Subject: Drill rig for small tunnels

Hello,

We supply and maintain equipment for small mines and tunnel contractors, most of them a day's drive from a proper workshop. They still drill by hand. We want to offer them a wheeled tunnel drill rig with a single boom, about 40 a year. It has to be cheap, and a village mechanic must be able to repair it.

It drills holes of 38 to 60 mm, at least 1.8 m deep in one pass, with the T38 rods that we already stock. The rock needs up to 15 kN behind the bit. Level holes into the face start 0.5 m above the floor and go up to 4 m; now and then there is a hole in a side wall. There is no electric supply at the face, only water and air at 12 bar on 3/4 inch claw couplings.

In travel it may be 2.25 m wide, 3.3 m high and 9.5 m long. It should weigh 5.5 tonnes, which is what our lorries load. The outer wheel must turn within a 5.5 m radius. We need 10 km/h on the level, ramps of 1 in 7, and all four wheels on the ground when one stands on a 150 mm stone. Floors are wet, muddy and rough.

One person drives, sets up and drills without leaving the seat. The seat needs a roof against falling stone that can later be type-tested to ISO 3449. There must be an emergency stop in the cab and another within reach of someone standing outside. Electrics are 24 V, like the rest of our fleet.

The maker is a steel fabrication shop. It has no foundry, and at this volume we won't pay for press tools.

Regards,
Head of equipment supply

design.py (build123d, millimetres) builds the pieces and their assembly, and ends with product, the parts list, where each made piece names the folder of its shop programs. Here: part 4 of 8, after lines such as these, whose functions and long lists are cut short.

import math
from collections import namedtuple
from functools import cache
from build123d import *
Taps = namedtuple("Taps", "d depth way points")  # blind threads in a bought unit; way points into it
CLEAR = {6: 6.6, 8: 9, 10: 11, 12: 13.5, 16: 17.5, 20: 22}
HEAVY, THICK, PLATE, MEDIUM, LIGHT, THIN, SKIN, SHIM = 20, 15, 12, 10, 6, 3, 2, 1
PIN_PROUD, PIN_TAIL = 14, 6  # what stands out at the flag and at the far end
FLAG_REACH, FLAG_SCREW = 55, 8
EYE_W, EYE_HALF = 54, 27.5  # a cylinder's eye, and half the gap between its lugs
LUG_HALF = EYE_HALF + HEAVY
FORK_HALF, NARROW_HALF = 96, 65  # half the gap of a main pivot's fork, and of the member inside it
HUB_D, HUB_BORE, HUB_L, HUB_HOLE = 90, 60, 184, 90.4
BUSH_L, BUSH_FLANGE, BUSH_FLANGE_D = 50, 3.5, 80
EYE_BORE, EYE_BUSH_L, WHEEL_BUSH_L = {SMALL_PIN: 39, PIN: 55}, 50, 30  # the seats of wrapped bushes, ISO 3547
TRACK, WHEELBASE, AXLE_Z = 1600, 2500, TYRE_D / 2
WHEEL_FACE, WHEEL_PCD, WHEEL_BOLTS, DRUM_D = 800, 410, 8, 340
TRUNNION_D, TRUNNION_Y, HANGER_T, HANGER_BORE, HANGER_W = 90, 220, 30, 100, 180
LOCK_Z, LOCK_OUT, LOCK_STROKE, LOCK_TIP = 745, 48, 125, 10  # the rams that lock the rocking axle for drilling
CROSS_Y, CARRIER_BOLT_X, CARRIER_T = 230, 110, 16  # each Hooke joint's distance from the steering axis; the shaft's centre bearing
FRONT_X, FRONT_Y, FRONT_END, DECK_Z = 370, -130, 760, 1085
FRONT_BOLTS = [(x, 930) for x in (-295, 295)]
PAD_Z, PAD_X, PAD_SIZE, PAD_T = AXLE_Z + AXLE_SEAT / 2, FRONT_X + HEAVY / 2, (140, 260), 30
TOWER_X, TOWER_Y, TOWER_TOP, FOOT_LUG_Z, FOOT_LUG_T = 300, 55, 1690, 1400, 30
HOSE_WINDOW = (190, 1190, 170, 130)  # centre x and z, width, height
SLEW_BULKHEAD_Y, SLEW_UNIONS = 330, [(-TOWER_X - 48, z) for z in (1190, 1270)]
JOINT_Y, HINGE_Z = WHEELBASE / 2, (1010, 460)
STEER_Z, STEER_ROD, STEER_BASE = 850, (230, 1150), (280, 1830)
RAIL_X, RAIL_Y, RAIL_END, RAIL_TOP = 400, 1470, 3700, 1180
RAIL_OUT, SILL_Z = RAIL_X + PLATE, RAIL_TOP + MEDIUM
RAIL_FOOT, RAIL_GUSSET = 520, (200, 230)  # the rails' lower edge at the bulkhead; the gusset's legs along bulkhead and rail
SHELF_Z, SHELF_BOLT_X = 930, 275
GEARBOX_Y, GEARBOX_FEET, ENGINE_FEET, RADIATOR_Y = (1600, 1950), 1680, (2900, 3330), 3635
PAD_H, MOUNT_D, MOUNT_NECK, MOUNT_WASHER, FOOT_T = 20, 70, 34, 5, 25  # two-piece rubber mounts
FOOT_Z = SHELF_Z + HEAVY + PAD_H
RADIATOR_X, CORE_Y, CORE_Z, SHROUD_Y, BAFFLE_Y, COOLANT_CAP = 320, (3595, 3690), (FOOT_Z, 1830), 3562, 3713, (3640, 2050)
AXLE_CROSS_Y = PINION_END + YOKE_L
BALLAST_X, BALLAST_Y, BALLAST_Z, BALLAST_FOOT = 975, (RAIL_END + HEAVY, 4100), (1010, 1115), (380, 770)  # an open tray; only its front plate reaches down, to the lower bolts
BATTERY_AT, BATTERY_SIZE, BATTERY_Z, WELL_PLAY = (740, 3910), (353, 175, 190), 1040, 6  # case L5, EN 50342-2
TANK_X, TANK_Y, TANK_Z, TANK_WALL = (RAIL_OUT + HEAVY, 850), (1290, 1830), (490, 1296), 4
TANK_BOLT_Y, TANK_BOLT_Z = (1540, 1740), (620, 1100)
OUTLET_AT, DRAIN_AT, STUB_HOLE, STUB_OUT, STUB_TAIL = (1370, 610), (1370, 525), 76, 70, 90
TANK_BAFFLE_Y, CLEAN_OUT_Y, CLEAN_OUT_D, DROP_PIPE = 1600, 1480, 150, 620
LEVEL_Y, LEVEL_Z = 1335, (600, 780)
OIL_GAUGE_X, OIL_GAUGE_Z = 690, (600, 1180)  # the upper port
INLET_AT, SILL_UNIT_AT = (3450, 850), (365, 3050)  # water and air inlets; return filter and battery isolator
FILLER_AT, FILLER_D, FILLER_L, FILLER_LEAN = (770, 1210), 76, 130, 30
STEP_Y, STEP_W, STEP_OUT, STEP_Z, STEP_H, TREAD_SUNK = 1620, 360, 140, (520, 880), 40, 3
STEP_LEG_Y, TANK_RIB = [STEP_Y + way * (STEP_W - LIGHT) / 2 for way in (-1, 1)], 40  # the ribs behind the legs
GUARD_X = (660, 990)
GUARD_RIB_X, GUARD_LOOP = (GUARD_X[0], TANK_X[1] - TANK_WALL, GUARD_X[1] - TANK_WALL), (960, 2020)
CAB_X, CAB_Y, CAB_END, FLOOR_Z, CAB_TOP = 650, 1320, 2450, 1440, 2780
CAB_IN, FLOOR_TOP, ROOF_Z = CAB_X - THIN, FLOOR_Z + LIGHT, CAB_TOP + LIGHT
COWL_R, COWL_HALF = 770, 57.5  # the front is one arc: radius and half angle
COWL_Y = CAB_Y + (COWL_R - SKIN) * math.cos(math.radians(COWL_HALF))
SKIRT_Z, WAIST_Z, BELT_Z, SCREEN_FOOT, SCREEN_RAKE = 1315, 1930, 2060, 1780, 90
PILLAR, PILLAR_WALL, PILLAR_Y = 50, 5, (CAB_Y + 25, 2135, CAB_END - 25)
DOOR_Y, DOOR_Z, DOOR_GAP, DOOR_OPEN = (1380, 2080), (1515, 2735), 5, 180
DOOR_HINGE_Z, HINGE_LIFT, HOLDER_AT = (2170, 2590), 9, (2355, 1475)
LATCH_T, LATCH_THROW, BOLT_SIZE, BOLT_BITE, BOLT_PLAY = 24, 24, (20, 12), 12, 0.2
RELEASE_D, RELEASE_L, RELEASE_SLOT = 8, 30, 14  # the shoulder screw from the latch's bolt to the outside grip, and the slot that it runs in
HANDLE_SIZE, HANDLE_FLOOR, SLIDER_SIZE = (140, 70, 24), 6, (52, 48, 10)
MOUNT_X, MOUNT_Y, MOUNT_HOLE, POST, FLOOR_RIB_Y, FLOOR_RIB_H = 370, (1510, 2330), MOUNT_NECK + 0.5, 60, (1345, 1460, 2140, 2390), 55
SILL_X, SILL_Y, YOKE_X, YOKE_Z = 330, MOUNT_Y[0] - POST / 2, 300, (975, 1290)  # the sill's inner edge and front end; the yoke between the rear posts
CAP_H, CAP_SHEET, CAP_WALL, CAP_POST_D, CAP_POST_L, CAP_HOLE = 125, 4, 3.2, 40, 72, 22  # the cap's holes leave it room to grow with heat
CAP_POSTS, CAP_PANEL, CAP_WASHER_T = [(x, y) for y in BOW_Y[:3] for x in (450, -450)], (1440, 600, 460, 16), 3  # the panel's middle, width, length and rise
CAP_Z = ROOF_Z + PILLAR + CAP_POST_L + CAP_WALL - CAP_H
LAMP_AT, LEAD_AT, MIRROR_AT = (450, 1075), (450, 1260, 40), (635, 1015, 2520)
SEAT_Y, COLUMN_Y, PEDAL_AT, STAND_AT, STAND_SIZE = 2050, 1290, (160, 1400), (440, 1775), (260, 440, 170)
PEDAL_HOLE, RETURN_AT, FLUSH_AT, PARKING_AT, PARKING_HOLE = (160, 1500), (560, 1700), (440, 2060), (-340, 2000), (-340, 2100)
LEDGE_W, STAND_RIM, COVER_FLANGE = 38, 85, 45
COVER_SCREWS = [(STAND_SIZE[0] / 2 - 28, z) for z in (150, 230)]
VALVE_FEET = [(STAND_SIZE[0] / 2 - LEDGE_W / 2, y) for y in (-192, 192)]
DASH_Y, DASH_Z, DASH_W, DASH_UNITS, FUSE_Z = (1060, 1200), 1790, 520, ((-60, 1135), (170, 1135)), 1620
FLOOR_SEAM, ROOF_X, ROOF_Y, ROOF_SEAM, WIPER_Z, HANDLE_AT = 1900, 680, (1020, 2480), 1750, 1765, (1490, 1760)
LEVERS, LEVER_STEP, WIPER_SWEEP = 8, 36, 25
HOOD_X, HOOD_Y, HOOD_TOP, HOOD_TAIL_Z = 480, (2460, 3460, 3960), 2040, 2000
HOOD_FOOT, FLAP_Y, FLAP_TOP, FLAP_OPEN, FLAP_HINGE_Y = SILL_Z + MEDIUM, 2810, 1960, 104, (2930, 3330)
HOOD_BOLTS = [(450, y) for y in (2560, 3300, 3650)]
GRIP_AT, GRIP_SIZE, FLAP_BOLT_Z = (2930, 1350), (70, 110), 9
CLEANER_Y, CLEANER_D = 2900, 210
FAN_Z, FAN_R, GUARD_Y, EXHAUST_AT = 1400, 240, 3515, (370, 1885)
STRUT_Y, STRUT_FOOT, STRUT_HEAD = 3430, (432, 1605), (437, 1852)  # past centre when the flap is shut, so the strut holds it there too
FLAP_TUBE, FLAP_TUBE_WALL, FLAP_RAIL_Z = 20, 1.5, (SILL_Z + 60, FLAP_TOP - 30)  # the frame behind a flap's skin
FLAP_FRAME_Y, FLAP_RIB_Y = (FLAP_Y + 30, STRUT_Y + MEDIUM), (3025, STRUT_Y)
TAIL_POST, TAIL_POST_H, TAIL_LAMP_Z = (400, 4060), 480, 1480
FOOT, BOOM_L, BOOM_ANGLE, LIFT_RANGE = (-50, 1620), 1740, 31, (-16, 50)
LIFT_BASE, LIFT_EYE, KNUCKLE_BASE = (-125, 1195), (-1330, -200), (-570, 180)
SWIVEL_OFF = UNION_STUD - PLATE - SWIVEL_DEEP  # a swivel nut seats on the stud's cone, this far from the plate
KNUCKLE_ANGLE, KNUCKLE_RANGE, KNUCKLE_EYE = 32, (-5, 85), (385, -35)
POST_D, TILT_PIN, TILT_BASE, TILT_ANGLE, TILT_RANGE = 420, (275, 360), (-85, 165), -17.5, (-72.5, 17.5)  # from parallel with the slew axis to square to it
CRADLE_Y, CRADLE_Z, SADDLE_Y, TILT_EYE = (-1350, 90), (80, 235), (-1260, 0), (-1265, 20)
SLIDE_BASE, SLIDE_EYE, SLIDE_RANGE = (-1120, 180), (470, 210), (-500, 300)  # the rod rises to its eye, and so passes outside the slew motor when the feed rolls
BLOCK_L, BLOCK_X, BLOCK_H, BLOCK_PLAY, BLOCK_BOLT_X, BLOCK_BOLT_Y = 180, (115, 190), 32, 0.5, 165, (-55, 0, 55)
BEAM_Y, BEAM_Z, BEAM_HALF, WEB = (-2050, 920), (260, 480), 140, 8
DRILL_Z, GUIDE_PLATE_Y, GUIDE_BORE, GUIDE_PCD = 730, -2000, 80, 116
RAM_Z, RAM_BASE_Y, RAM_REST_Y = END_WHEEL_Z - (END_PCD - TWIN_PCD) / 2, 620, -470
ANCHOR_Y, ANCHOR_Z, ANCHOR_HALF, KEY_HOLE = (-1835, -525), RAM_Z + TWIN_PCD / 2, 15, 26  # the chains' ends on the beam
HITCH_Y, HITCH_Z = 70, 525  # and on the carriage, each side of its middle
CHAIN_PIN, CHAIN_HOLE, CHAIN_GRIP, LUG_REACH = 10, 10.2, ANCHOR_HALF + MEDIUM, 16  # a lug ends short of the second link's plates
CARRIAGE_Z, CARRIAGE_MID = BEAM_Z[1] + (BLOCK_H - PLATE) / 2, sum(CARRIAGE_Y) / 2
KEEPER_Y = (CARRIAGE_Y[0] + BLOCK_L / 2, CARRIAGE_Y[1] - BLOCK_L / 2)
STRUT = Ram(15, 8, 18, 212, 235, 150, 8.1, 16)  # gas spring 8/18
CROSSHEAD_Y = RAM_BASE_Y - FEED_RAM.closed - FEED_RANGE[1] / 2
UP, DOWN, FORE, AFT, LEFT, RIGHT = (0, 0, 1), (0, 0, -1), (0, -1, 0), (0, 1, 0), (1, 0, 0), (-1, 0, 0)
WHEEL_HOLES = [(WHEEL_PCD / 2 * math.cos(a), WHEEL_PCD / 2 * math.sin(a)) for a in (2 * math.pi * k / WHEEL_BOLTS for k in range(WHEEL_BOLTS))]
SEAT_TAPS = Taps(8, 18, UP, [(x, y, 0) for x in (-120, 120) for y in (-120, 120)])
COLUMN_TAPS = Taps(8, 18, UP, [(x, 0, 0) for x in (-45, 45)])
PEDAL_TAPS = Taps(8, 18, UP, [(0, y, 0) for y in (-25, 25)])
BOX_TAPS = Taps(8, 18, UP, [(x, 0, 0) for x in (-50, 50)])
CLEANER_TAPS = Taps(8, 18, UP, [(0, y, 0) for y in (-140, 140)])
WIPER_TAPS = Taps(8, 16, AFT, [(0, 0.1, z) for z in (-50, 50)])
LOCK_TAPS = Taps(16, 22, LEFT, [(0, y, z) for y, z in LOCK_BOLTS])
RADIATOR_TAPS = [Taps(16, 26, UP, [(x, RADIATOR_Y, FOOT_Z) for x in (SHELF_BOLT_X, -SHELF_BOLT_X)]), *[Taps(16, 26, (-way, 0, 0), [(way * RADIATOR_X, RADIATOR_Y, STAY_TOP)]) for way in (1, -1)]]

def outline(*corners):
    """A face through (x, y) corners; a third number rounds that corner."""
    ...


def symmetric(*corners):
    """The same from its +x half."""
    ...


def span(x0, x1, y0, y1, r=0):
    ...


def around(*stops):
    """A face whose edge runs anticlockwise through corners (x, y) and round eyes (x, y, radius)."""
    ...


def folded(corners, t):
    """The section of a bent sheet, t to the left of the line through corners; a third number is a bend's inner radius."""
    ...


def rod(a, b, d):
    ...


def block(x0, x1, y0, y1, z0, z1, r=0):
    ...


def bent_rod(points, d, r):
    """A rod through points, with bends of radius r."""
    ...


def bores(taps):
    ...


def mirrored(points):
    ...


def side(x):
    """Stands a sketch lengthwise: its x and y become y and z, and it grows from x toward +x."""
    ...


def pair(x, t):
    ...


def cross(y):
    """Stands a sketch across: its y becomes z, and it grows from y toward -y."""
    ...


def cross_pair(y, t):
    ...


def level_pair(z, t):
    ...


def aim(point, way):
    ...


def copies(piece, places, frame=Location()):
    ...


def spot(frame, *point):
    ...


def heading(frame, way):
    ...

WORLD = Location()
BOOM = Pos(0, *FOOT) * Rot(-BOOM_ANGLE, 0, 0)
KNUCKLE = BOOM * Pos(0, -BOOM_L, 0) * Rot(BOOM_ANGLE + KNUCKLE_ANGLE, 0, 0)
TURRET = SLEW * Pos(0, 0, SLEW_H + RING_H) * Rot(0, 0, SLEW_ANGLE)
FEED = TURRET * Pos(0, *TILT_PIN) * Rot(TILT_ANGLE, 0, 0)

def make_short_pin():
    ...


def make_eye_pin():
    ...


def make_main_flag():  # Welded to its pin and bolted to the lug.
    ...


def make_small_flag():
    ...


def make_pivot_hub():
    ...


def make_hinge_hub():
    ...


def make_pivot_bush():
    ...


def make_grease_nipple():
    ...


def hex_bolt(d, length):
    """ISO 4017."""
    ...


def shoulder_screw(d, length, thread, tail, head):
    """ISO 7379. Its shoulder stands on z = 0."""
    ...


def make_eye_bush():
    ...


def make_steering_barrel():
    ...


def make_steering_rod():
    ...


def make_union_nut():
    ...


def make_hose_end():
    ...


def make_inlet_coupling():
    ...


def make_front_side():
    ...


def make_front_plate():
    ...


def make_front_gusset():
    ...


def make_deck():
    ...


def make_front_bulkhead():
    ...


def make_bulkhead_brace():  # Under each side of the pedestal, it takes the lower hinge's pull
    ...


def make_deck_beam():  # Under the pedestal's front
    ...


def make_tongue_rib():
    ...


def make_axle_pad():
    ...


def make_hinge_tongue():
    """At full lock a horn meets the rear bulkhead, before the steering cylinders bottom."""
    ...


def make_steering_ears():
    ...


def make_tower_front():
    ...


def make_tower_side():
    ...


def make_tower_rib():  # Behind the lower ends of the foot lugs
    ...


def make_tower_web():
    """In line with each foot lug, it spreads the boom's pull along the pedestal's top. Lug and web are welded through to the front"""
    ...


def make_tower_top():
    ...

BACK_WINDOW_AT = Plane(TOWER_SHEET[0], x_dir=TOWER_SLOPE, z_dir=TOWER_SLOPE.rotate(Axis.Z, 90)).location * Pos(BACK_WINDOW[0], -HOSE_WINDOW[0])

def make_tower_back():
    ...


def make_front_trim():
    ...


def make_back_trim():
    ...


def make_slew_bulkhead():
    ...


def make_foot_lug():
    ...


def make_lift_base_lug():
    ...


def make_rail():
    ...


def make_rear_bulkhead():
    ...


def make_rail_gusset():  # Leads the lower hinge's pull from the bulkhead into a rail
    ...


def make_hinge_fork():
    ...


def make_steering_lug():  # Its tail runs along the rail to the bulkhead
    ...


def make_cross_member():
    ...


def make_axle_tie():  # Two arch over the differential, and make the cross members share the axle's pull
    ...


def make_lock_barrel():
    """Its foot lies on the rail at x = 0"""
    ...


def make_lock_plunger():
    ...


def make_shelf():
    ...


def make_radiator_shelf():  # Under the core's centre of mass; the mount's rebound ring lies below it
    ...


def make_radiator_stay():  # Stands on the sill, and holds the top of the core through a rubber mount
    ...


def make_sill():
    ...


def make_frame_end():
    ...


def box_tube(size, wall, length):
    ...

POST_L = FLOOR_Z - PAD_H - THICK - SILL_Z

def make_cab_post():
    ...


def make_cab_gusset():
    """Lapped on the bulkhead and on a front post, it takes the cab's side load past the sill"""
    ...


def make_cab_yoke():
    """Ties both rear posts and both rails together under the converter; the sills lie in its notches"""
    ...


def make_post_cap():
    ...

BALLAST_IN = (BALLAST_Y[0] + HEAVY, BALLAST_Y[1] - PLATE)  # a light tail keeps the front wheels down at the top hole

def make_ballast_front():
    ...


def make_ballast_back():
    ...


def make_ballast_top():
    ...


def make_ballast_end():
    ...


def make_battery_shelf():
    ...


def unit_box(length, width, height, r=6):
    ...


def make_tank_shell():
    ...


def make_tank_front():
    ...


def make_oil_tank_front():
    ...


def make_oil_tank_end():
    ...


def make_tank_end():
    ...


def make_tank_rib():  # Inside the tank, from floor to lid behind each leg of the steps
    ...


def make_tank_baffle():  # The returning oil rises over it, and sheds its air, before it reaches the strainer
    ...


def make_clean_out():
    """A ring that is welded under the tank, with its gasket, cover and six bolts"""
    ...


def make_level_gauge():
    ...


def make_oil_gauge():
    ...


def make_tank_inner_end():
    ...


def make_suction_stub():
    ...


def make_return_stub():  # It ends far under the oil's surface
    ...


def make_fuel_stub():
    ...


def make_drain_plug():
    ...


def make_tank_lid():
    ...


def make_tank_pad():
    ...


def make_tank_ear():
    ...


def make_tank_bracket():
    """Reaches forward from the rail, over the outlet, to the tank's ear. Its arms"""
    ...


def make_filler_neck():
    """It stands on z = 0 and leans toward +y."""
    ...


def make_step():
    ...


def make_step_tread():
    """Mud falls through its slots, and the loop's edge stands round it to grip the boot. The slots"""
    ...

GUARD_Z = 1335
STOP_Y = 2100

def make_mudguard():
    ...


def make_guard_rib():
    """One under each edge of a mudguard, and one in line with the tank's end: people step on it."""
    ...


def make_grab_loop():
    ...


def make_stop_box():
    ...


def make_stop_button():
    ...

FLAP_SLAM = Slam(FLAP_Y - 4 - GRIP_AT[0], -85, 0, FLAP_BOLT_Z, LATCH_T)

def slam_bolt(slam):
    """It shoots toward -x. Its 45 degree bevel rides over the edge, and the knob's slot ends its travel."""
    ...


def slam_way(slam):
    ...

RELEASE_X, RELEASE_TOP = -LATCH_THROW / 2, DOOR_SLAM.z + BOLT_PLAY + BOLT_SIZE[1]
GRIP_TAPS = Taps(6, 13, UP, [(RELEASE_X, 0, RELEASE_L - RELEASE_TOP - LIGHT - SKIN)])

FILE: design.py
def make_door_handle():
    """Its grip runs in a T-slot, and is pulled aft to draw the latch's bolt."""
    (length, width, t), top = SLIDER_SIZE, HANDLE_SIZE[2]
    x, y = (length + LATCH_THROW) / 2 + 1, width / 2 + BOLT_PLAY
    with BuildPart() as handle:
        add([unit_box(*HANDLE_SIZE), rod((54, 0, top - 2), (54, 0, top + 4), 18)])  # case and lock
        add([block(-x, x, -y, y, HANDLE_FLOOR, HANDLE_FLOOR + t + 2 * BOLT_PLAY), block(-x, x, 4 - y, y - 4, HANDLE_FLOOR, top)], mode=Mode.SUBTRACT)
        with BuildSketch():
            SlotCenterToCenter(LATCH_THROW, RELEASE_SLOT)
        extrude(amount=HANDLE_FLOOR, mode=Mode.SUBTRACT)
    return handle.part


def make_handle_grip():
    (length, width, t), low = SLIDER_SIZE, HANDLE_FLOOR + BOLT_PLAY
    with BuildPart() as grip:
        add([block(RELEASE_X - length / 2, RELEASE_X + length / 2, -width / 2, width / 2, low, low + t), rod(GRIP_TAPS.points[0], (RELEASE_X, 0, low), RELEASE_SLOT - 1)])
        add(block(RELEASE_X - 2, RELEASE_X + 12, 5 - width / 2, width / 2 - 5, low + 2, HANDLE_SIZE[2] + 22, 4))  # for two gloved fingers
        add(bores(GRIP_TAPS), mode=Mode.SUBTRACT)
    return grip.part


def hinge_fixed(opens):
    """Pin along z, leaf toward -x on the plane y = -HINGE_LIFT; a lug stops the other leaf when it has opened."""
    with BuildPart() as leaf:
        ends = [(-45, -22.2), (22.2, 45)]
        add([block(-45, -10, -HINGE_LIFT, -5, -45, 45), rod((0, 0, -45), (0, 0, 45), 10)])
        add([rod((0, 0, a), (0, 0, b), 17) for a, b in ends] + [block(-12, 0, -8.5, -4, a, b) for a, b in ends])
        add([s.rotate(Axis.Z, opens) for s in [block(12, 22, -5, 3, -45, 45), *[block(0, 22, -5, 3, a, b) for a, b in ends]]])
    return leaf.part


def make_door_hinge():
    return hinge_fixed(DOOR_OPEN)


def make_flap_hinge():
    return hinge_fixed(FLAP_OPEN)


def make_hinge_leaf():
    with BuildPart() as leaf:
        add([block(4, 45, -HINGE_LIFT, -5, -22, 22), rod((0, 0, -22), (0, 0, 22), 17)])
        Hole(5.03)
    return leaf.part


ARM_D = 18
MIRROR_ARM = [(0, 1265, CAB_TOP - ARM_D / 2), (0, MIRROR_AT[1], CAB_TOP - ARM_D / 2), (0, MIRROR_AT[1], 2610)]


def make_mirror_arm():
    with BuildPart() as arm:
        add(bent_rod(MIRROR_ARM, ARM_D, 70))
    return arm.part


STAY_D, STAY_BEND, STAY_Z = 12, 24, 2670
MIRROR_STAY = [(0, PILLAR_Y[0], 0), (40, PILLAR_Y[0], 0), (40, MIRROR_AT[1], 0), (MIRROR_AT[0] + ARM_D / 2 - CAB_X, MIRROR_AT[1], 0)]


def make_mirror_stay():
    with BuildPart() as stay:
        add(bent_rod(MIRROR_STAY, STAY_D, STAY_BEND))
    return stay.part


def make_mirror():
    with BuildPart() as mirror_head:
        add(block(-75, 75, -35, 30, -125, 125, 24))
        add([rod((0, 0, MIRROR_ARM[-1][2] - MIRROR_AT[2]), (0, 0, 125), ARM_D), block(-52, 52, 27, 30, -100, 100)], mode=Mode.SUBTRACT)
    return mirror_head.part


HANDRAIL = [(0, 0, 1600), (85, 0, 1600), (85, 0, 2320), (0, 0, 2320)]
HANDRAIL_D, HANDRAIL_BEND = 22, 50


def make_handrail():
    with BuildPart() as rail:
        add(bent_rod(HANDRAIL, HANDRAIL_D, HANDRAIL_BEND))
        add(bent_rod(HANDRAIL, HANDRAIL_D - 2 * THIN, HANDRAIL_BEND), mode=Mode.SUBTRACT)
    return rail.part


def make_wiper_motor():
    """Its foot bears on the cowl's inside at y = 0."""
    with BuildPart() as motor:
        add([block(-11, 11, 0.1, 20, -62, 62), block(-40, 40, 15, 60, -45, 25, 8), rod((30, 45, -15), (130, 45, -15), 50)])
        add([rod((0, 0, 0), (0, 40, 0), 12.1), *bores(WIPER_TAPS)], mode=Mode.SUBTRACT)
    return motor.part


def make_wiper_spindle():
    with BuildPart() as spindle:
        add([rod((0, -19, 0), (0, -6, 0), 10), rod((0, -6, 0), (0, 39.8, 0), 12)])
    return spindle.part


def make_wiper_arm():
    def at(x, z, off):
        return x, max(z - (WAIST_Z - WIPER_Z), 0) * SCREEN_RAKE / (CAB_TOP - WAIST_Z) - off, z
    with BuildPart() as arm:
        add([rod((0, -6, 0), (0, -36, 0), 24), block(-8, 52, -36, -26, -10, 10), block(-8, 52, -2, 10, 470, 486)])
        add([rod((x, -31, 0), (x, 4, 480), 8) for x in (0, 44)] + [rod(at(0, 250, 18), at(0, 740, 18), 12), rod((0, 4, 478), at(0, 478, 18), 10)])
        add(rod((0, 0, 0), (0, -21, 0), 10), mode=Mode.SUBTRACT)
    return arm.part


DASH = [(DASH_Y[1], DASH_Z), (DASH_Y[0], DASH_Z, 20), (DASH_Y[0], FLOOR_TOP)]


def make_dashboard():
    holes = ((-50, CLEAR[8]), (50, CLEAR[8]), (0, 24))
    with BuildPart() as dash:
        with BuildSketch():
            add(folded(DASH, SKIN))
        extrude(amount=DASH_W / 2, both=True)
        add([rod((y, DASH_Z - SKIN, x + dx), (y, DASH_Z, x + dx), d) for x, y in DASH_UNITS for dx, d in holes], mode=Mode.SUBTRACT)
        add([rod((DASH_Y[0], FUSE_Z, dx), (DASH_Y[0] + SKIN, FUSE_Z, dx), d) for dx, d in holes], mode=Mode.SUBTRACT)
    return dash.part


def make_gauge_panel():
    with BuildPart() as panel:
        add(unit_box(280, 100, 95, 14))
        add([rod((x, 44, 50), (x, 50, 50), 56) for x in (-85, 0, 85)], mode=Mode.SUBTRACT)
    return panel.part


def make_fuse_box():
    return unit_box(200, 130, 60)


def make_seat():
    with BuildPart() as seat:
        add([block(-150, 150, -150, 150, 0, 190), block(-240, 240, -250, 210, 170, 290, 45)])  # the cushion leaves 1040 under the roof
        with Locations(Pos(0, 160, 240) * Rot(-10, 0, 0)):
            add([block(-230, 230, -50, 55, 0, 620, 45), block(-120, 120, -40, 45, 640, 840, 40), block(-70, 70, -5, 10, 600, 660)])
        add(bores(SEAT_TAPS), mode=Mode.SUBTRACT)
    return seat.part


def make_steering_column():
    with BuildPart() as column:
        add(block(-65, 65, -50, 50, 0, 150))
        with Locations(Pos(0, -10, 120) * Rot(-20, 0, 0)):
            add([rod((0, 0, 0), (0, 0, 540), 60), rod((0, 0, 520), (0, 0, 570), 90), rod((-172, 0, 556), (172, 0, 556), 20), rod((0, 0, 556), (0, 172, 556), 19)])
            with Locations((0, 0, 556)):
                Torus(175, 14)
        add(bores(COLUMN_TAPS), mode=Mode.SUBTRACT)
    return column.part


def floor_pedal():
    with BuildPart() as pedal:
        with BuildSketch(Plane.YZ):
            add(outline((-45, 0), (60, 0), (60, 30), (-90, 140), (-98, 130), (-45, 85)))
        extrude(amount=35, both=True)
        add(bores(PEDAL_TAPS), mode=Mode.SUBTRACT)
    return pedal.part


def make_brake_pedal():
    return floor_pedal()


def make_throttle_pedal():
    return floor_pedal()


def make_parking_lever():
    with BuildPart() as lever:
        add([unit_box(150, 50, 90), rod((20, 0, 60), (-40, 0, 330), 22), rod((-20, 0, 240), (-42, 0, 339), 32)])
    return lever.part


def make_flush_valve():
    with BuildPart() as valve:
        add([unit_box(150, 80, 110), *[rod((x, 0, 110), (x, 0, 135), 20) for x in (-38, 38)], *[block(x - 9, x + 9, -10, 100, 129, 135) for x in (-38, 38)]])
    return valve.part


STAND_X, STAND_Y, STAND_TOP = STAND_SIZE[0] / 2, STAND_SIZE[1] / 2 + LIGHT, STAND_SIZE[2] + STAND_RIM
STAND_COVER = [(STAND_X - COVER_FLANGE, STAND_Y), (STAND_X + THIN, STAND_Y, THIN), (STAND_X + THIN, -STAND_Y, THIN), (STAND_X - COVER_FLANGE, -STAND_Y)]
STAND_COVER_H = STAND_TOP - LIGHT  # it stands clear of the floor's welds


def make_stand_ledge():
    """The valve bank stands on two. Between them its whole underside is open, and a spanner comes in under them"""
    with BuildPart() as plate:
        with BuildSketch():
            add(span(STAND_X - LEDGE_W, STAND_X, -STAND_SIZE[1] / 2, STAND_SIZE[1] / 2))
        extrude(amount=MEDIUM)
        with Locations(*VALVE_FEET):
            Hole(5)  # M10
    return plate.part


def make_stand_cover():
    """One on each side shuts the hoses off from the driver, and comes off for plumbing."""
    with BuildPart() as sheet:
        with BuildSketch():
            add(folded(STAND_COVER, SKIN))
        extrude(amount=STAND_COVER_H / 2, both=True)
        with BuildSketch(Plane.XZ):
            with Locations(*[(x, z - STAND_TOP + STAND_COVER_H / 2) for x, z in COVER_SCREWS]):
                Circle(CLEAR[6] / 2)
        extrude(amount=STAND_Y + SKIN, both=True, mode=Mode.SUBTRACT)
    return sheet.part


def make_stand_end():  # Carries the ledges, and shields the ends of the valve bank.
    with BuildPart() as plate:
        with BuildSketch():
            add(symmetric((STAND_X, 0), (STAND_X, STAND_TOP, 3)))
        extrude(amount=LIGHT)
        with Locations(*mirrored(COVER_SCREWS)):
            Hole(3)  # M6
    return plate.part


LEVER_Y = [(k - (LEVERS - 1) / 2) * LEVER_STEP - 20 for k in range(LEVERS)]
# The ports face down. Those of neighbouring sections are staggered, so that each hose end has room for its spanner
SECTIONS = ["tilt", "slide", "knuckle", "lift", "feed", "rotation", "percussion", "slew"]
VALVE_PORTS = {**{(name, k): (-66 + 44 * (n % 2) + 88 * k, y) for n, (name, y) in enumerate(zip(SECTIONS, LEVER_Y)) for k in (0, 1)},
               **{("inlet", k): (-48 + 56 * k, -196) for k in range(3)}, **{("axle lock", way): (22 + 50 * way, 198) for way in (1, -1)},
               "return": (22, 158), "steering return": (-66, 158), "booster return": (-70, 198), "solenoids": (74, 158)}

LEVER_TAPS, LEVER_L, LEVER_LEAN = Taps(10, 20, DOWN, [(55, y, 85) for y in LEVER_Y]), 240, 11
LEVER_TIP = Pos(0, 0, 10) * Rot(LEVER_LEAN, 0, 0) * Pos(0, 0, LEVER_L)


def make_valve_bank():
    """Eight sections between an inlet and an outlet cover, which have the feet."""
    half = STAND_SIZE[1] / 2 - 3
    with BuildPart() as bank:
        add([block(-85, 85, -half, half, 0, 70), *[block(-85, 85, y - 16, y + 16, 10, 85) for y in LEVER_Y]])
        with BuildSketch():
            for x, y in VALVE_FEET:
                with Locations((0, y)):
                    SlotCenterToCenter(2 * x, 32)
            with Locations(*mirrored(VALVE_FEET)):
                Circle(CLEAR[10] / 2, mode=Mode.SUBTRACT)
        extrude(amount=MEDIUM)
        add(bores(LEVER_TAPS), mode=Mode.SUBTRACT)
    return bank.part


def make_valve_lever():
    with BuildPart() as lever:
        add([rod((0, 0, 0), (0, 0, 16), 20), rod((0, 0, 0), (0, 0, -15), 10), rod((0, 0, 10), LEVER_TIP.position, 10)])
    return lever.part


def make_lever_knob():
    with BuildPart() as knob:
        add(rod((0, 0, -15), (0, 0, 25), 26))
        fillet(knob.edges().filter_by(GeomType.CIRCLE), 6)
        add(rod((0, 0, -15), (0, 0, 1), 10), mode=Mode.SUBTRACT)
    return knob.part


# ---------------------------------------------------------------- bonnet

HOOD_IN = HOOD_X - SKIN
FLAP_FRAME_X = HOOD_IN - FLAP_TUBE / 2


def make_bonnet_foot():
    with BuildPart() as plate:
        with BuildSketch():
            add(span(RAIL_X + 10, HOOD_IN, HOOD_Y[0], HOOD_Y[2] - 10))
        extrude(amount=MEDIUM)
        with Locations(*HOOD_BOLTS):
            Hole(5)  # M10
    return plate.part


def make_bonnet_arch():
    with BuildPart() as plate:
        with BuildSketch():
            add(symmetric((HOOD_IN, HOOD_FOOT), (HOOD_IN, HOOD_TOP - SKIN, 20)))
            add(span(-RAIL_X - 15, RAIL_X + 15, HOOD_FOOT - 60, HOOD_TOP - 70, 40), mode=Mode.SUBTRACT)
            with Locations(*mirrored([(HOOD_IN - FLAP_BOLT_Z - 8, GRIP_AT[1])])):  # the flaps' bolts shoot into these
                Rectangle(16, BOLT_SIZE[0] + 8, mode=Mode.SUBTRACT)
        extrude(amount=4)
    return plate.part

HOOD_LID = [(HOOD_X, FLAP_TOP + 5), (HOOD_X, HOOD_TOP, 20), (-HOOD_X, HOOD_TOP, 20), (-HOOD_X, FLAP_TOP + 5)]


def make_bonnet_top():
    z = (HOOD_Y[0] + HOOD_Y[1]) / 2 - CLEANER_Y
    with BuildPart() as top:
        with BuildSketch():
            add(folded(HOOD_LID, SKIN))
        extrude(amount=(HOOD_Y[1] - HOOD_Y[0]) / 2, both=True)
        add([rod((0, HOOD_TOP - SKIN, z + dz), (0, HOOD_TOP, z + dz), d) for dz, d in ((-140, CLEAR[8]), (140, CLEAR[8]), (0, 80))], mode=Mode.SUBTRACT)
    return top.part


HOOD_TAIL = [(HOOD_Y[2], SILL_Z), (HOOD_Y[2], HOOD_TAIL_Z, 60), (HOOD_Y[1] + 0.2, HOOD_TOP)]


def make_bonnet_tail():
    with BuildPart() as tail:
        with BuildSketch():
            add(folded(HOOD_TAIL, SKIN))
        extrude(amount=HOOD_IN, both=True)
        with BuildSketch(Plane.YZ.offset(HOOD_Y[2])):  # grille
            with Locations(*[(1290 + 52 * k, x) for k in range(11) for x in (-205, 205)]):
                SlotOverall(360, 30, rotation=90)
            with Locations(EXHAUST_AT[::-1]):
                Circle(35)
        extrude(amount=-SKIN, mode=Mode.SUBTRACT)
        square = (Vector(*HOOD_TAIL[2]) - Vector(*HOOD_TAIL[1][:2])).rotate(Axis.Z, 90).normalized()
        add(rod(COOLANT_CAP, Vector(*COOLANT_CAP) + square * 60, 90), mode=Mode.SUBTRACT)  # the radiator's filler
    return tail.part


def make_bonnet_side():
    with BuildPart() as plate:
        with BuildSketch():
            add(outline((HOOD_Y[1], SILL_Z), (HOOD_Y[2], SILL_Z), (HOOD_Y[2], HOOD_TAIL_Z, 62), (HOOD_Y[1], HOOD_TOP)))
            with Locations((3630, 1480)):
                RectangleRounded(130, 340, 10, mode=Mode.SUBTRACT)
            with Locations((3630, 1765)):
                RectangleRounded(130, 170, 10, mode=Mode.SUBTRACT)
        extrude(amount=SKIN)
    return plate.part


def make_radiator_baffle():  # Keeps the hot air from running back round the core to the fan
    with BuildPart() as plate:
        with BuildSketch():
            add(symmetric((RADIATOR_X - 15, CORE_Z[1] - 15), (RADIATOR_X - 15, 1250), (HOOD_IN, 1250), (HOOD_IN, 2015)))
            with Locations(EXHAUST_AT):
                Circle(35, mode=Mode.SUBTRACT)
        extrude(amount=SKIN)
    return plate.part


def make_vent_tab():
    with BuildPart() as plate:
        with BuildSketch():
            add(span(3465, 3545, 1340, 1460, 6))
        extrude(amount=SKIN)
    return plate.part


def make_vent_grille():
    with BuildPart() as plate:
        with BuildSketch():
            add(span(3550, 3710, 1295, 1865, 6))
            with Locations(*[(3630, 1325 + 22 * k) for k in range(24)]):
                SlotOverall(120, 9, mode=Mode.SUBTRACT)
        extrude(amount=SKIN)
    return plate.part


def make_bonnet_panel():
    with BuildPart() as plate:
        with BuildSketch():
            add(span(HOOD_Y[0], FLAP_Y - 4, SILL_Z, FLAP_TOP + 5))
        extrude(amount=SKIN)
    return plate.part


def make_flap():
    with BuildPart() as plate:
        with BuildSketch():
            add(span(FLAP_Y, HOOD_Y[1] - 4, SILL_Z + 14, FLAP_TOP, 10))
            with Locations(GRIP_AT):
                RectangleRounded(*GRIP_SIZE, 15, mode=Mode.SUBTRACT)
        extrude(amount=SKIN)
    return plate.part


def make_flap_latch():
    """It lies on the flap's inside at z = 0, with its paddle in the flap's window."""
    with BuildPart() as case:
        add(block(-112, 45, -65, 65, 0, LATCH_T, 3))
        with BuildSketch():
            RectangleRounded(*GRIP_SIZE, 15)
        extrude(amount=LATCH_T - 4, mode=Mode.SUBTRACT)
        add([block(-30, 8, -46, 46, 0, 4), block(-30, -22, -46, 46, 0, LATCH_T)])  # paddle
        add(slam_way(FLAP_SLAM), mode=Mode.SUBTRACT)
    return case.part


def make_flap_bolt():
    return slam_bolt(FLAP_SLAM)


def make_flap_stiffener():
    return box_tube(FLAP_TUBE, FLAP_TUBE_WALL, FLAP_FRAME_Y[1] - FLAP_FRAME_Y[0])


def make_flap_rib():
    """Two run square to the hinge and close the frame; the rear one carries the strut's lug."""
    return box_tube(FLAP_TUBE, FLAP_TUBE_WALL, FLAP_RAIL_Z[1] - FLAP_RAIL_Z[0] - FLAP_TUBE)


def make_strut_lug():
    with BuildPart() as plate:
        with BuildSketch():
            add(around((*STRUT_HEAD, 11), (HOOD_IN - FLAP_TUBE, STRUT_HEAD[1] - 30), (HOOD_IN - FLAP_TUBE, STRUT_HEAD[1] + 50)))
        extrude(amount=MEDIUM)
        with Locations(STRUT_HEAD):
            Hole(3)  # M6
    return plate.part


def make_strut_boss():
    with BuildPart() as plate:
        with BuildSketch():
            RectangleRounded(28, 28, 6)
        extrude(amount=PLATE)
        with Locations((0, 0)):
            Hole(3)  # M6
    return plate.part


STRUT_END, STRUT_EYE_T = 20, 10  # from an eye's middle to its shoulder; the eye's thickness


def strut_eye(way):
    """A flat eye round z, its neck along x."""
    with BuildPart() as eye:
        Cylinder(STRUT.eye / 2, STRUT_EYE_T)
        with Locations((way * (STRUT_END - 3) / 2, 0, 0)):
            Box(STRUT_END - 3, 0.8 * STRUT.eye, STRUT_EYE_T)
        add(rod((way * (STRUT_END - 3), 0, 0), (way * STRUT_END, 0, 0), 0.9 * STRUT.eye))
        Cylinder(STRUT.pin / 2, STRUT_EYE_T, mode=Mode.SUBTRACT)
    return eye.part


def make_strut_tube():
    """Rod 8, tube 18, stroke 150, 450 N. Its eye's pin lies on z, the rod toward +x."""
    with BuildPart() as tube:
        add(rod((STRUT_END, 0, 0), (STRUT.length, 0, 0), STRUT.tube))
        fillet(tube.faces().sort_by(Axis.X)[0].edges(), 0.2 * STRUT.tube)
        fillet(tube.faces().sort_by(Axis.X)[-1].edges(), 0.1 * STRUT.tube)
        with Locations(Pos(STRUT.length - 0.6 * STRUT.tube, 0, 0) * Rot(0, 90, 0)):
            Torus(STRUT.tube / 2 + 0.6, 1.2, mode=Mode.SUBTRACT)  # rolled in to hold the rod's guide
        add(rod((STRUT_END + 6, 0, 0), (STRUT.length, 0, 0), STRUT.rod + 0.2), mode=Mode.SUBTRACT)
        add(strut_eye(1))
    return tube.part


def make_strut_rod():
    with BuildPart() as strut:
        add([strut_eye(-1), rod((-STRUT_END, 0, 0), (STRUT_END + 8 - STRUT.closed, 0, 0), STRUT.rod)])
    return strut.part


SHOULDER = 12


def make_strut_screw():
    return shoulder_screw(8, SHOULDER, 6, 11, (13, 5.5, 4))


def make_air_cleaner():
    z = CLEANER_D / 2 + 15
    with BuildPart() as cleaner:
        add(rod((0, -260, z), (0, 260, z), CLEANER_D))
        fillet(cleaner.edges().filter_by(GeomType.CIRCLE), 25)
        add([block(-60, 60, -170, 170, 0, 50), *[rod((0, y - 12, z), (0, y + 12, z), CLEANER_D + 10) for y in (-140, 140)]])
        add(bores(CLEANER_TAPS), mode=Mode.SUBTRACT)
    return cleaner.part


# ---------------------------------------------------------------- places

def pinned(frame, point, half_grip, turn):
    """A pin across the rig, with its flag on the right."""
    return frame * side(-half_grip) * Pos(*point) * Rot(0, 0, turn) * Rot(180, 0, 0)


def upright(point, z, turn):
    """A pin that is dropped in from above, and hangs on its flag."""
    return Pos(*point, z + LUG_HALF) * Rot(0, 0, turn)


def centred(frame, point, turn=0):
    return frame * side(0) * Pos(*point) * Rot(0, 0, turn)


def ram_places(base, eye, axis):
    """Where a cylinder's barrel and rod lie."""
    return [Plane(p, x_dir=Vector(eye) - Vector(base), z_dir=axis).location for p in (base, eye)]


def swung(hinge, angle):
    return hinge * Rot(0, 0, angle) * hinge.inverse()


def layer(way, x, t):
    """A plate on the left (1) or right (-1) side, from x outward."""
    return side(x if way > 0 else -x - t)


FLAG_BOLT, HUB_MIDDLE, NIPPLE = Pos(FLAG_REACH, 0, MEDIUM), Pos(0, 0, -HUB_L / 2), aim((HUB_D / 2, 0, 0), LEFT)
PIN_NIPPLE, SWIVEL, WHEEL_BUSH = Pos(0, 0, PIN_PROUD), Pos(0, 0, SWIVEL_OFF), Pos(0, 0, -WHEEL_BUSH_L / 2)
BUSHES = [Rot(flip, 0, 0) * Pos(0, 0, HUB_L / 2) for flip in (0, 180)]
HINGE_HUBS = [Pos(0, JOINT_Y, z + (BUSH_L - BUSH_FLANGE) / 2) for z in HINGE_Z]  # the rear frame rests on the bushes' flanges
FRONT_AXLE, REAR_AXLE = Pos(0, 0, AXLE_Z), Pos(0, WHEELBASE, AXLE_Z) * Rot(0, 0, 180)
FRONT_LEFT, FRONT_RIGHT, REAR_LEFT, REAR_RIGHT = [aim((0, y, AXLE_Z), way) for y in (0, WHEELBASE) for way in (LEFT, RIGHT)]
WHEEL, WHEEL_STUDS = Pos(0, 0, WHEEL_FACE), [Pos(x, y, WHEEL_FACE + PLATE) for x, y in WHEEL_HOLES]
REAR_CROSS, FRONT_CROSS = [Pos(0, JOINT_Y + y, AXLE_Z) for y in (CROSS_Y, -CROSS_Y)]
AXLE_CROSS, CARRIER = Pos(0, AXLE_CROSS_Y, AXLE_Z), aim((0, FRONT_END, AXLE_Z), FORE)
RADIATOR_SEATS = [aim(p, tuple(-v for v in taps.way)) for taps in RADIATOR_TAPS for p in taps.points]
ENGINE_MOUNTS = [Pos(x, y, SHELF_Z + HEAVY) for y in (GEARBOX_FEET, *ENGINE_FEET) for x in (SHELF_BOLT_X, -SHELF_BOLT_X)] + RADIATOR_SEATS[:2]
BATTERIES = [Pos(*at, BATTERY_Z) * Rot(0, 0, turn) for at, turn in zip(mirrored([BATTERY_AT]), (0, 180))]
LOCKS = [Pos(way * RAIL_OUT, WHEELBASE, LOCK_Z) * Rot(0, 0, turn) for way, turn in ((1, 0), (-1, 180))]
LIFT = ram_places((0, *LIFT_BASE), spot(BOOM, 0, *LIFT_EYE), LEFT)
CROWD = ram_places(spot(BOOM, 0, *KNUCKLE_BASE), spot(KNUCKLE, 0, *KNUCKLE_EYE), LEFT)
TILT = ram_places(spot(TURRET, 0, *TILT_BASE), spot(FEED, 0, *TILT_EYE), heading(FEED, LEFT))
SLIDE = ram_places(spot(FEED, 0, *SLIDE_BASE), spot(FEED, 0, *SLIDE_EYE), heading(FEED, LEFT))
THRUST = ram_places(spot(FEED, 0, RAM_BASE_Y, RAM_Z), spot(FEED, 0, CROSSHEAD_Y, RAM_Z), heading(FEED, LEFT))
STEER_LEFT, STEER_RIGHT = [ram_places((*base, STEER_Z), (*eye, STEER_Z), UP) for base, eye in zip(mirrored([STEER_BASE]), mirrored([STEER_ROD]))]
CROSSHEAD, DRILL = FEED * Pos(0, CROSSHEAD_Y, RAM_Z), FEED * Pos(0, 0, DRILL_Z)
ANCHORS = [centred(FEED, (y, ANCHOR_Z), turn) for y, turn in zip(ANCHOR_Y, (0, 180))]
HITCHES = [centred(FEED, (CARRIAGE_MID + y, HITCH_Z), turn) * Rot(180, 0, 0) for y, turn in ((-HITCH_Y, 180), (HITCH_Y, 0))]
LINK_PIN = Pos(0, 0, -CHAIN_GRIP)
LINK_NUT = LINK_PIN * Rot(180, 0, 0)
TURNED = [Location(), Rot(0, 0, 180)]
CRADLE_BLOCKS = [Pos(0, y, BEAM_Z[0] + PLATE / 2) * turn for y in SADDLE_Y for turn in TURNED]
CARRIAGE_BLOCKS = [Pos(0, y, BEAM_Z[1] - PLATE / 2) * turn * Rot(180, 0, 0) for y in KEEPER_Y for turn in TURNED]
KEEPER, KEEPER_BOLTS = Pos(0, 0, BLOCK_H / 2), [Pos(BLOCK_BOLT_X, y, -BLOCK_H / 2 - THICK) * Rot(180, 0, 0) for y in BLOCK_BOLT_Y]
BLOCK_SLEEVES = [Pos(BLOCK_BOLT_X, y, -BLOCK_H / 2) for y in BLOCK_BOLT_Y]
BLOCK_SHIMS = [Rot(flip, 0, 0) * Pos(0, 0, -BLOCK_H / 2) for flip in (0, 180)]
DOOR_AXES = {way: [Plane((way * (CAB_X + HINGE_LIFT), DOOR_Y[1] - DOOR_GAP / 2, z), x_dir=FORE, z_dir=(0, 0, way)).location for z in DOOR_HINGE_Z] for way in (1, -1)}
FLAP_AXES = {way: [Plane((way * (HOOD_X + HINGE_LIFT), y, FLAP_TOP + 2.5), x_dir=DOWN, z_dir=(0, -way, 0)).location for y in FLAP_HINGE_Y] for way in (1, -1)}
LEFT_DOOR, RIGHT_DOOR, RIGHT_FLAP = swung(DOOR_AXES[1][0], DOOR_OPEN), swung(DOOR_AXES[-1][0], DOOR_OPEN), swung(FLAP_AXES[-1][0], FLAP_OPEN)
COWL, STAND, VALVES = Pos(0, COWL_Y, 0), Pos(*STAND_AT, FLOOR_TOP), Pos(*STAND_AT, FLOOR_TOP + STAND_SIZE[2])
TANK_MID, GUARD_MID = sum(TANK_X) / 2, sum(GUARD_X) / 2
GROUND_STOP, RIGHT_STOP = [Pos(x, STOP_Y, GUARD_Z + THIN) * Rot(0, 0, 90) for x in (GUARD_MID, -GUARD_MID)]
TAIL_LAMPS = [aim((x, y, TAIL_LAMP_Z), AFT) * Rot(0, 0, 90) for x, y in mirrored([TAIL_POST])]
GAUGES, CAB_STOP = [Pos(*at, DASH_Z) for at in DASH_UNITS]
FILTER, ISOLATOR = [Pos(*at, SILL_Z) * Rot(0, 0, 90) for at in mirrored([SILL_UNIT_AT])]
FLUSH, WIPER = Pos(*FLUSH_AT, FLOOR_TOP), Pos(0, COWL_Y - COWL_R + SKIN, WIPER_Z)
LEFT_LATCH, RIGHT_LATCH = [door * aim((way * (CAB_X - LIGHT), *HANDLE_AT), (-way, 0, 0)) for way, door in ((1, LEFT_DOOR), (-1, RIGHT_DOOR))]
LEFT_STRUT, RIGHT_STRUT = [ram_places(spot(flap, way * STRUT_HEAD[0], STRUT_Y - SHOULDER / 2, STRUT_HEAD[1]), (way * STRUT_FOOT[0], STRUT_Y - SHOULDER / 2, STRUT_FOOT[1]), FORE)
                           for way, flap in ((1, WORLD), (-1, RIGHT_FLAP))]
HOLDERS = [Plane((way * CAB_X, *HOLDER_AT), x_dir=DOWN, z_dir=(way, 0, 0)).location for way in (1, -1)]
FLAP_LATCHES = [flap * aim((way * HOOD_IN, *GRIP_AT), (-way, 0, 0)) for way, flap in ((1, WORLD), (-1, RIGHT_FLAP))]
CAB_MOUNTS = [Pos(x, y, FLOOR_Z - PAD_H) for x in (MOUNT_X, -MOUNT_X) for y in MOUNT_Y] + RADIATOR_SEATS[2:]  # the same soft mounts steady the radiator's top
CAP_SEATS, PARKING = [Pos(*at, CAP_Z + CAP_H) for at in CAP_POSTS], Pos(*PARKING_AT, FLOOR_TOP) * Rot(0, 0, 90)
STRUT_SCREW = Pos(0, 0, -SHOULDER / 2)
FUSES = aim((0, DASH_Y[0] + SKIN, FUSE_Z), AFT)


def under(taps, t):
    """Places of the bolts that hold a bought unit through a plate."""
    return [aim(Vector(p) - Vector(taps.way) * t, tuple(-v for v in taps.way)) for p in taps.points]


if __name__ == "__main__":
    assembly = Compound(children=[
        cross(RAIL_Y) * make_rear_bulkhead(),  # Rear bulkhead
        *copies(make_rail(), pair(RAIL_X, PLATE)),  # Rail
        *copies(make_rail_gusset(), level_pair(RAIL_FOOT + MEDIUM, PLATE)),  # Rail gusset
        cross(RAIL_END + HEAVY) * make_frame_end(),  # Frame end
        *copies(make_cross_member(), [cross(WHEELBASE - TRUNNION_Y - HANGER_T), cross(WHEELBASE + TRUNNION_Y + HANGER_T + HEAVY)]),  # Cross member
        *copies(make_axle_tie(), pair(HANGER_W / 2 + 5, HEAVY), Pos(0, WHEELBASE, 0)),  # Axle tie
        *copies(make_hinge_fork(), [Pos(0, 0, z + dz) for z in HINGE_Z for dz in (-LUG_HALF, EYE_HALF)]),  # Hinge fork
        *copies(make_steering_lug(), [at for dz in (-LUG_HALF, EYE_HALF) for at in level_pair(STEER_Z + dz, HEAVY)]),  # Steering lug
        *copies(make_shelf(), [Pos(0, y, SHELF_Z) * turn for y in (GEARBOX_FEET, *ENGINE_FEET) for turn in TURNED]),  # Shelf
        *copies(make_radiator_shelf(), level_pair(FOOT_Z - PAD_H - FOOT_T, FOOT_T)),  # Radiator shelf
        *copies(make_radiator_stay(), pair(RADIATOR_X + PAD_H, LIGHT)),  # Radiator stay
        *copies(make_sill(), level_pair(RAIL_TOP, MEDIUM)),  # Sill
        *copies(make_cab_post(), [Pos(x, y, SILL_Z) for x in (MOUNT_X, -MOUNT_X) for y in MOUNT_Y]),  # Cab post
        *copies(make_cab_gusset(), cross_pair(SILL_Y, MEDIUM)),  # Cab gusset
        cross(MOUNT_Y[1] + PLATE / 2) * make_cab_yoke(),  # Cab yoke
        *copies(make_post_cap(), [Pos(x, y, SILL_Z + POST_L) for x in (MOUNT_X, -MOUNT_X) for y in MOUNT_Y]),  # Post cap
        side(TANK_MID) * make_tank_shell(),  # Tank shell
        layer(1, TANK_X[0], TANK_WALL) * make_tank_inner_end(),  # Tank inner end
        layer(1, TANK_X[1] - TANK_WALL, TANK_WALL) * make_oil_tank_end(),  # Oil tank end
        cross_pair(TANK_Y[0] + TANK_WALL, TANK_WALL)[0] * make_oil_tank_front(),  # Oil tank front
        level_pair(TANK_Z[1], TANK_WALL)[0] * make_tank_lid(),  # Tank lid
        *copies(make_tank_pad(), [Pos(0, 0, z) * layer(1, RAIL_OUT, HEAVY) for z in TANK_BOLT_Z]),  # Tank pad
        Pos(TANK_MID, 0, 0) * cross(TANK_BAFFLE_Y) * make_tank_baffle(),  # Tank baffle
        aim((TANK_X[0], *OUTLET_AT), RIGHT) * Rot(0, 0, 180) * make_suction_stub(),  # Suction stub
        Pos(RETURN_AT[0], RETURN_AT[1], TANK_Z[1] + TANK_WALL) * make_return_stub(),  # Return stub
        aim((TANK_X[0], *DRAIN_AT), RIGHT) * make_drain_plug(),  # Drain plug
        aim((FILLER_AT[0], TANK_Y[0], FILLER_AT[1]), FORE) * make_filler_neck(),  # Filler neck
        *copies(make_step(), [Pos(TANK_X[1], STEP_Y, z) * TURNED[0] for z in STEP_Z]),  # Step
        side(GUARD_MID) * make_mudguard(),  # Mudguard
        Pos(FILLER_AT[0], TANK_Y[0] + 100, TANK_Z[1] + TANK_WALL) * make_grab_loop(),  # Grab loop
        side(-TANK_MID) * make_tank_shell(),  # Tank shell
        layer(-1, TANK_X[0], TANK_WALL) * make_tank_inner_end(),  # Tank inner end
        layer(-1, TANK_X[1] - TANK_WALL, TANK_WALL) * make_tank_end(),  # Tank end
        cross_pair(TANK_Y[0] + TANK_WALL, TANK_WALL)[1] * make_tank_front(),  # Tank front
        level_pair(TANK_Z[1], TANK_WALL)[1] * make_tank_lid(),  # Tank lid
        *copies(make_tank_pad(), [Pos(0, 0, z) * layer(-1, RAIL_OUT, HEAVY) for z in TANK_BOLT_Z]),  # Tank pad
        aim((-TANK_X[0], *OUTLET_AT), LEFT) * make_fuel_stub(),  # Fuel stub
        Pos(-RETURN_AT[0], RETURN_AT[1], TANK_Z[1] + TANK_WALL) * make_fuel_stub(),  # Fuel stub
        aim((-TANK_X[0], *DRAIN_AT), LEFT) * make_drain_plug(),  # Drain plug
        aim((-FILLER_AT[0], TANK_Y[0], FILLER_AT[1]), FORE) * make_filler_neck(),  # Filler neck
        *copies(make_step(), [Pos(-TANK_X[1], STEP_Y, z) * TURNED[1] for z in STEP_Z]),  # Step
        side(-GUARD_MID) * make_mudguard(),  # Mudguard
        Pos(-FILLER_AT[0], TANK_Y[0] + 100, TANK_Z[1] + TANK_WALL) * make_grab_loop(),  # Grab loop
        *copies(make_clean_out(), [aim((way * TANK_MID, CLEAN_OUT_Y, TANK_Z[0]), DOWN) for way in (1, -1)]),  # Clean-out
        aim((OIL_GAUGE_X, TANK_Y[0], sum(OIL_GAUGE_Z) / 2), FORE) * make_oil_gauge(),  # Oil gauge
        aim((-TANK_X[1], LEVEL_Y, sum(LEVEL_Z) / 2), RIGHT) * make_level_gauge(),  # Level gauge
        *copies(make_tank_rib(), [cross_pair(y + MEDIUM / 2, MEDIUM)[k] for k in (0, 1) for y in STEP_LEG_Y]),  # Tank rib
        *copies(make_step_tread(), [Pos(way * TANK_X[1], STEP_Y, z + STEP_H / 2 - TREAD_SUNK - TANK_WALL) * turn for way, turn in zip((1, -1), TURNED) for z in STEP_Z]),  # Step tread
        *copies(make_tank_bracket(), pair(RAIL_OUT, PLATE)),  # Tank bracket
        *copies(make_tank_ear(), pair(RAIL_OUT + PLATE, WEB)),  # Tank ear
        *copies(make_guard_rib(), [layer(way, x, TANK_WALL) for way in (1, -1) for x in GUARD_RIB_X]),  # Guard rib
        *copies(make_grab_loop(), [Pos(*at, GUARD_Z + THIN) for at in mirrored([GUARD_LOOP])]),  # Grab loop
        *copies(hex_bolt(16, 30), [aim((way * RAIL_X, y, z), (-way, 0, 0)) for way in (1, -1) for y in TANK_BOLT_Y for z in TANK_BOLT_Z]),  # Bolt M16x30
        *copies(make_lock_barrel(), LOCKS),  # Lock barrel
        *copies(make_lock_plunger(), LOCKS),  # Lock plunger
        *copies(hex_bolt(16, 30), [lock * at for lock in LOCKS for at in under(LOCK_TAPS, PLATE)]),  # Bolt M16x30
        *copies(make_inlet_coupling(), [aim((way * RAIL_OUT, *INLET_AT), (way, 0, 0)) for way in (1, -1)]),  # Inlet coupling
        *copies(make_union_nut(), [aim((way * RAIL_X, *INLET_AT), (-way, 0, 0)) for way in (1, -1)]),  # Union nut
        *copies(make_hose_end(), [aim((way * RAIL_X, *INLET_AT), (-way, 0, 0)) * SWIVEL for way in (1, -1)]),  # Hose end
        GROUND_STOP * make_stop_box(),  # Stop box
        GROUND_STOP * make_stop_button(),  # Stop button
        *copies(hex_bolt(8, 16), under(BOX_TAPS, THIN), GROUND_STOP),  # Bolt M8x16
        STEER_LEFT[0] * make_steering_barrel(),  # Steering barrel
        STEER_LEFT[1] * make_steering_rod(),  # Steering rod
        *copies(make_eye_bush(), STEER_LEFT),  # Eye bush
        STEER_RIGHT[0] * make_steering_barrel(),  # Steering barrel
        STEER_RIGHT[1] * make_steering_rod(),  # Steering rod
        *copies(make_eye_bush(), STEER_RIGHT),  # Eye bush
        (pin := upright(STEER_BASE, STEER_Z, 90)) * make_eye_pin(),  # Eye pin
        pin * make_small_flag(),  # Small flag
        pin * FLAG_BOLT * hex_bolt(FLAG_SCREW, 20),  # Bolt M8x20
        (pin := upright(mirrored([STEER_BASE])[1], STEER_Z, 90)) * make_eye_pin(),  # Eye pin
        pin * make_small_flag(),  # Small flag
        pin * FLAG_BOLT * hex_bolt(FLAG_SCREW, 20),  # Bolt M8x20
        cross(FRONT_END + HEAVY) * make_front_bulkhead(),  # Front bulkhead
        *copies(make_front_side(), pair(FRONT_X, HEAVY)),  # Front side
        *copies(make_axle_pad(), [Pos(x, 0, PAD_Z) for x in (PAD_X, -PAD_X)]),  # Axle pad
        *copies(make_front_gusset(), cross_pair(PLATE / 2, PLATE)),  # Front gusset
        cross(FRONT_Y + PLATE + HEAVY) * make_front_plate(),  # Front plate
        cross(TOWER_Y + HEAVY) * make_deck_beam(),  # Deck beam
        *copies(make_bulkhead_brace(), pair(TOWER_X - PLATE, PLATE)),  # Bulkhead brace
        Pos(0, 0, DECK_Z) * make_deck(),  # Deck
        *copies(make_hinge_tongue(), [Pos(0, 0, z - HEAVY / 2) for z in HINGE_Z]),  # Hinge tongue
        *copies(make_hinge_hub(), [at * Pos(0, 0, -BUSH_L) for at in HINGE_HUBS]),  # Hinge hub
        *copies(make_steering_ears(), [Pos(0, 0, STEER_Z + dz) for dz in (-LUG_HALF, EYE_HALF)]),  # Steering ears
        side(-HEAVY / 2) * make_tongue_rib(),  # Tongue rib
        cross(TOWER_Y + HEAVY) * make_tower_front(),  # Tower front
        Pos(0, 0, FOOT_LUG_Z) * make_tower_rib(),  # Tower rib
        *copies(make_tower_web(), pair(NARROW_HALF, HEAVY)),  # Tower web
        *copies(make_tower_side(), pair(TOWER_X - PLATE, PLATE)),  # Tower side
        side(0) * make_tower_back(),  # Tower back
        Pos(0, 0, TOWER_TOP) * make_tower_top(),  # Tower top
        cross(SLEW_BULKHEAD_Y) * make_slew_bulkhead(),  # Slew bulkhead
        cross(TOWER_Y + HEAVY) * Pos(*HOSE_WINDOW[:2]) * make_front_trim(),  # Front trim
        side(0) * BACK_WINDOW_AT * make_back_trim(),  # Back trim
        *copies(make_lift_base_lug(), pair(EYE_HALF, HEAVY)),  # Lift base lug
        *copies(make_foot_lug(), pair(NARROW_HALF + HEAVY - FOOT_LUG_T, FOOT_LUG_T)),  # Foot lug
        centred(WORLD, FOOT, -135) * HUB_MIDDLE * make_pivot_hub(),  # Pivot hub
        *copies(make_pivot_bush(), HINGE_HUBS),  # Pivot bush
        *copies(make_pivot_bush(), BUSHES, centred(WORLD, FOOT)),  # Pivot bush
        *copies(hex_bolt(16, 20), [aim((x, FRONT_Y + PLATE, z), FORE) for x, z in FRONT_BOLTS]),  # Bolt M16x20
        centred(WORLD, FOOT, -135) * NIPPLE * make_grease_nipple(),  # Grease nipple
        (pin := upright(STEER_ROD, STEER_Z, -90)) * make_eye_pin(),  # Eye pin
        pin * make_small_flag(),  # Small flag
        pin * FLAG_BOLT * hex_bolt(FLAG_SCREW, 20),  # Bolt M8x20
        (pin := upright(mirrored([STEER_ROD])[1], STEER_Z, -90)) * make_eye_pin(),  # Eye pin
        pin * make_small_flag(),  # Small flag
        pin * FLAG_BOLT * hex_bolt(FLAG_SCREW, 20),  # Bolt M8x20
        (pin := upright((0, JOINT_Y), HINGE_Z[0], 90)) * make_short_pin(),  # Short pin
        pin * make_main_flag(),  # Main flag
        pin * FLAG_BOLT * hex_bolt(FLAG_SCREW, 20),  # Bolt M8x20
        pin * PIN_NIPPLE * make_grease_nipple(),  # Grease nipple
        (pin := upright((0, JOINT_Y), HINGE_Z[1], 90)) * make_short_pin(),  # Short pin
        pin * make_main_flag(),  # Main flag
        pin * FLAG_BOLT * hex_bolt(FLAG_SCREW, 20),  # Bolt M8x20
        pin * PIN_NIPPLE * make_grease_nipple(),  # Grease nipple
        cross(BALLAST_IN[0]) * make_ballast_front(),  # Ballast front
        *copies(make_ballast_end(), pair(BALLAST_X - 10 - HEAVY, HEAVY)),  # Ballast end
        cross(BALLAST_Y[1]) * make_ballast_back(),  # Ballast back
        *copies(make_battery_shelf(), [Pos(x, 0, BATTERY_Z - MEDIUM) for x in (BATTERY_AT[0], -BATTERY_AT[0])]),  # Battery shelf
        Pos(0, 0, BALLAST_Z[1] - PLATE) * make_ballast_top(),  # Ballast top
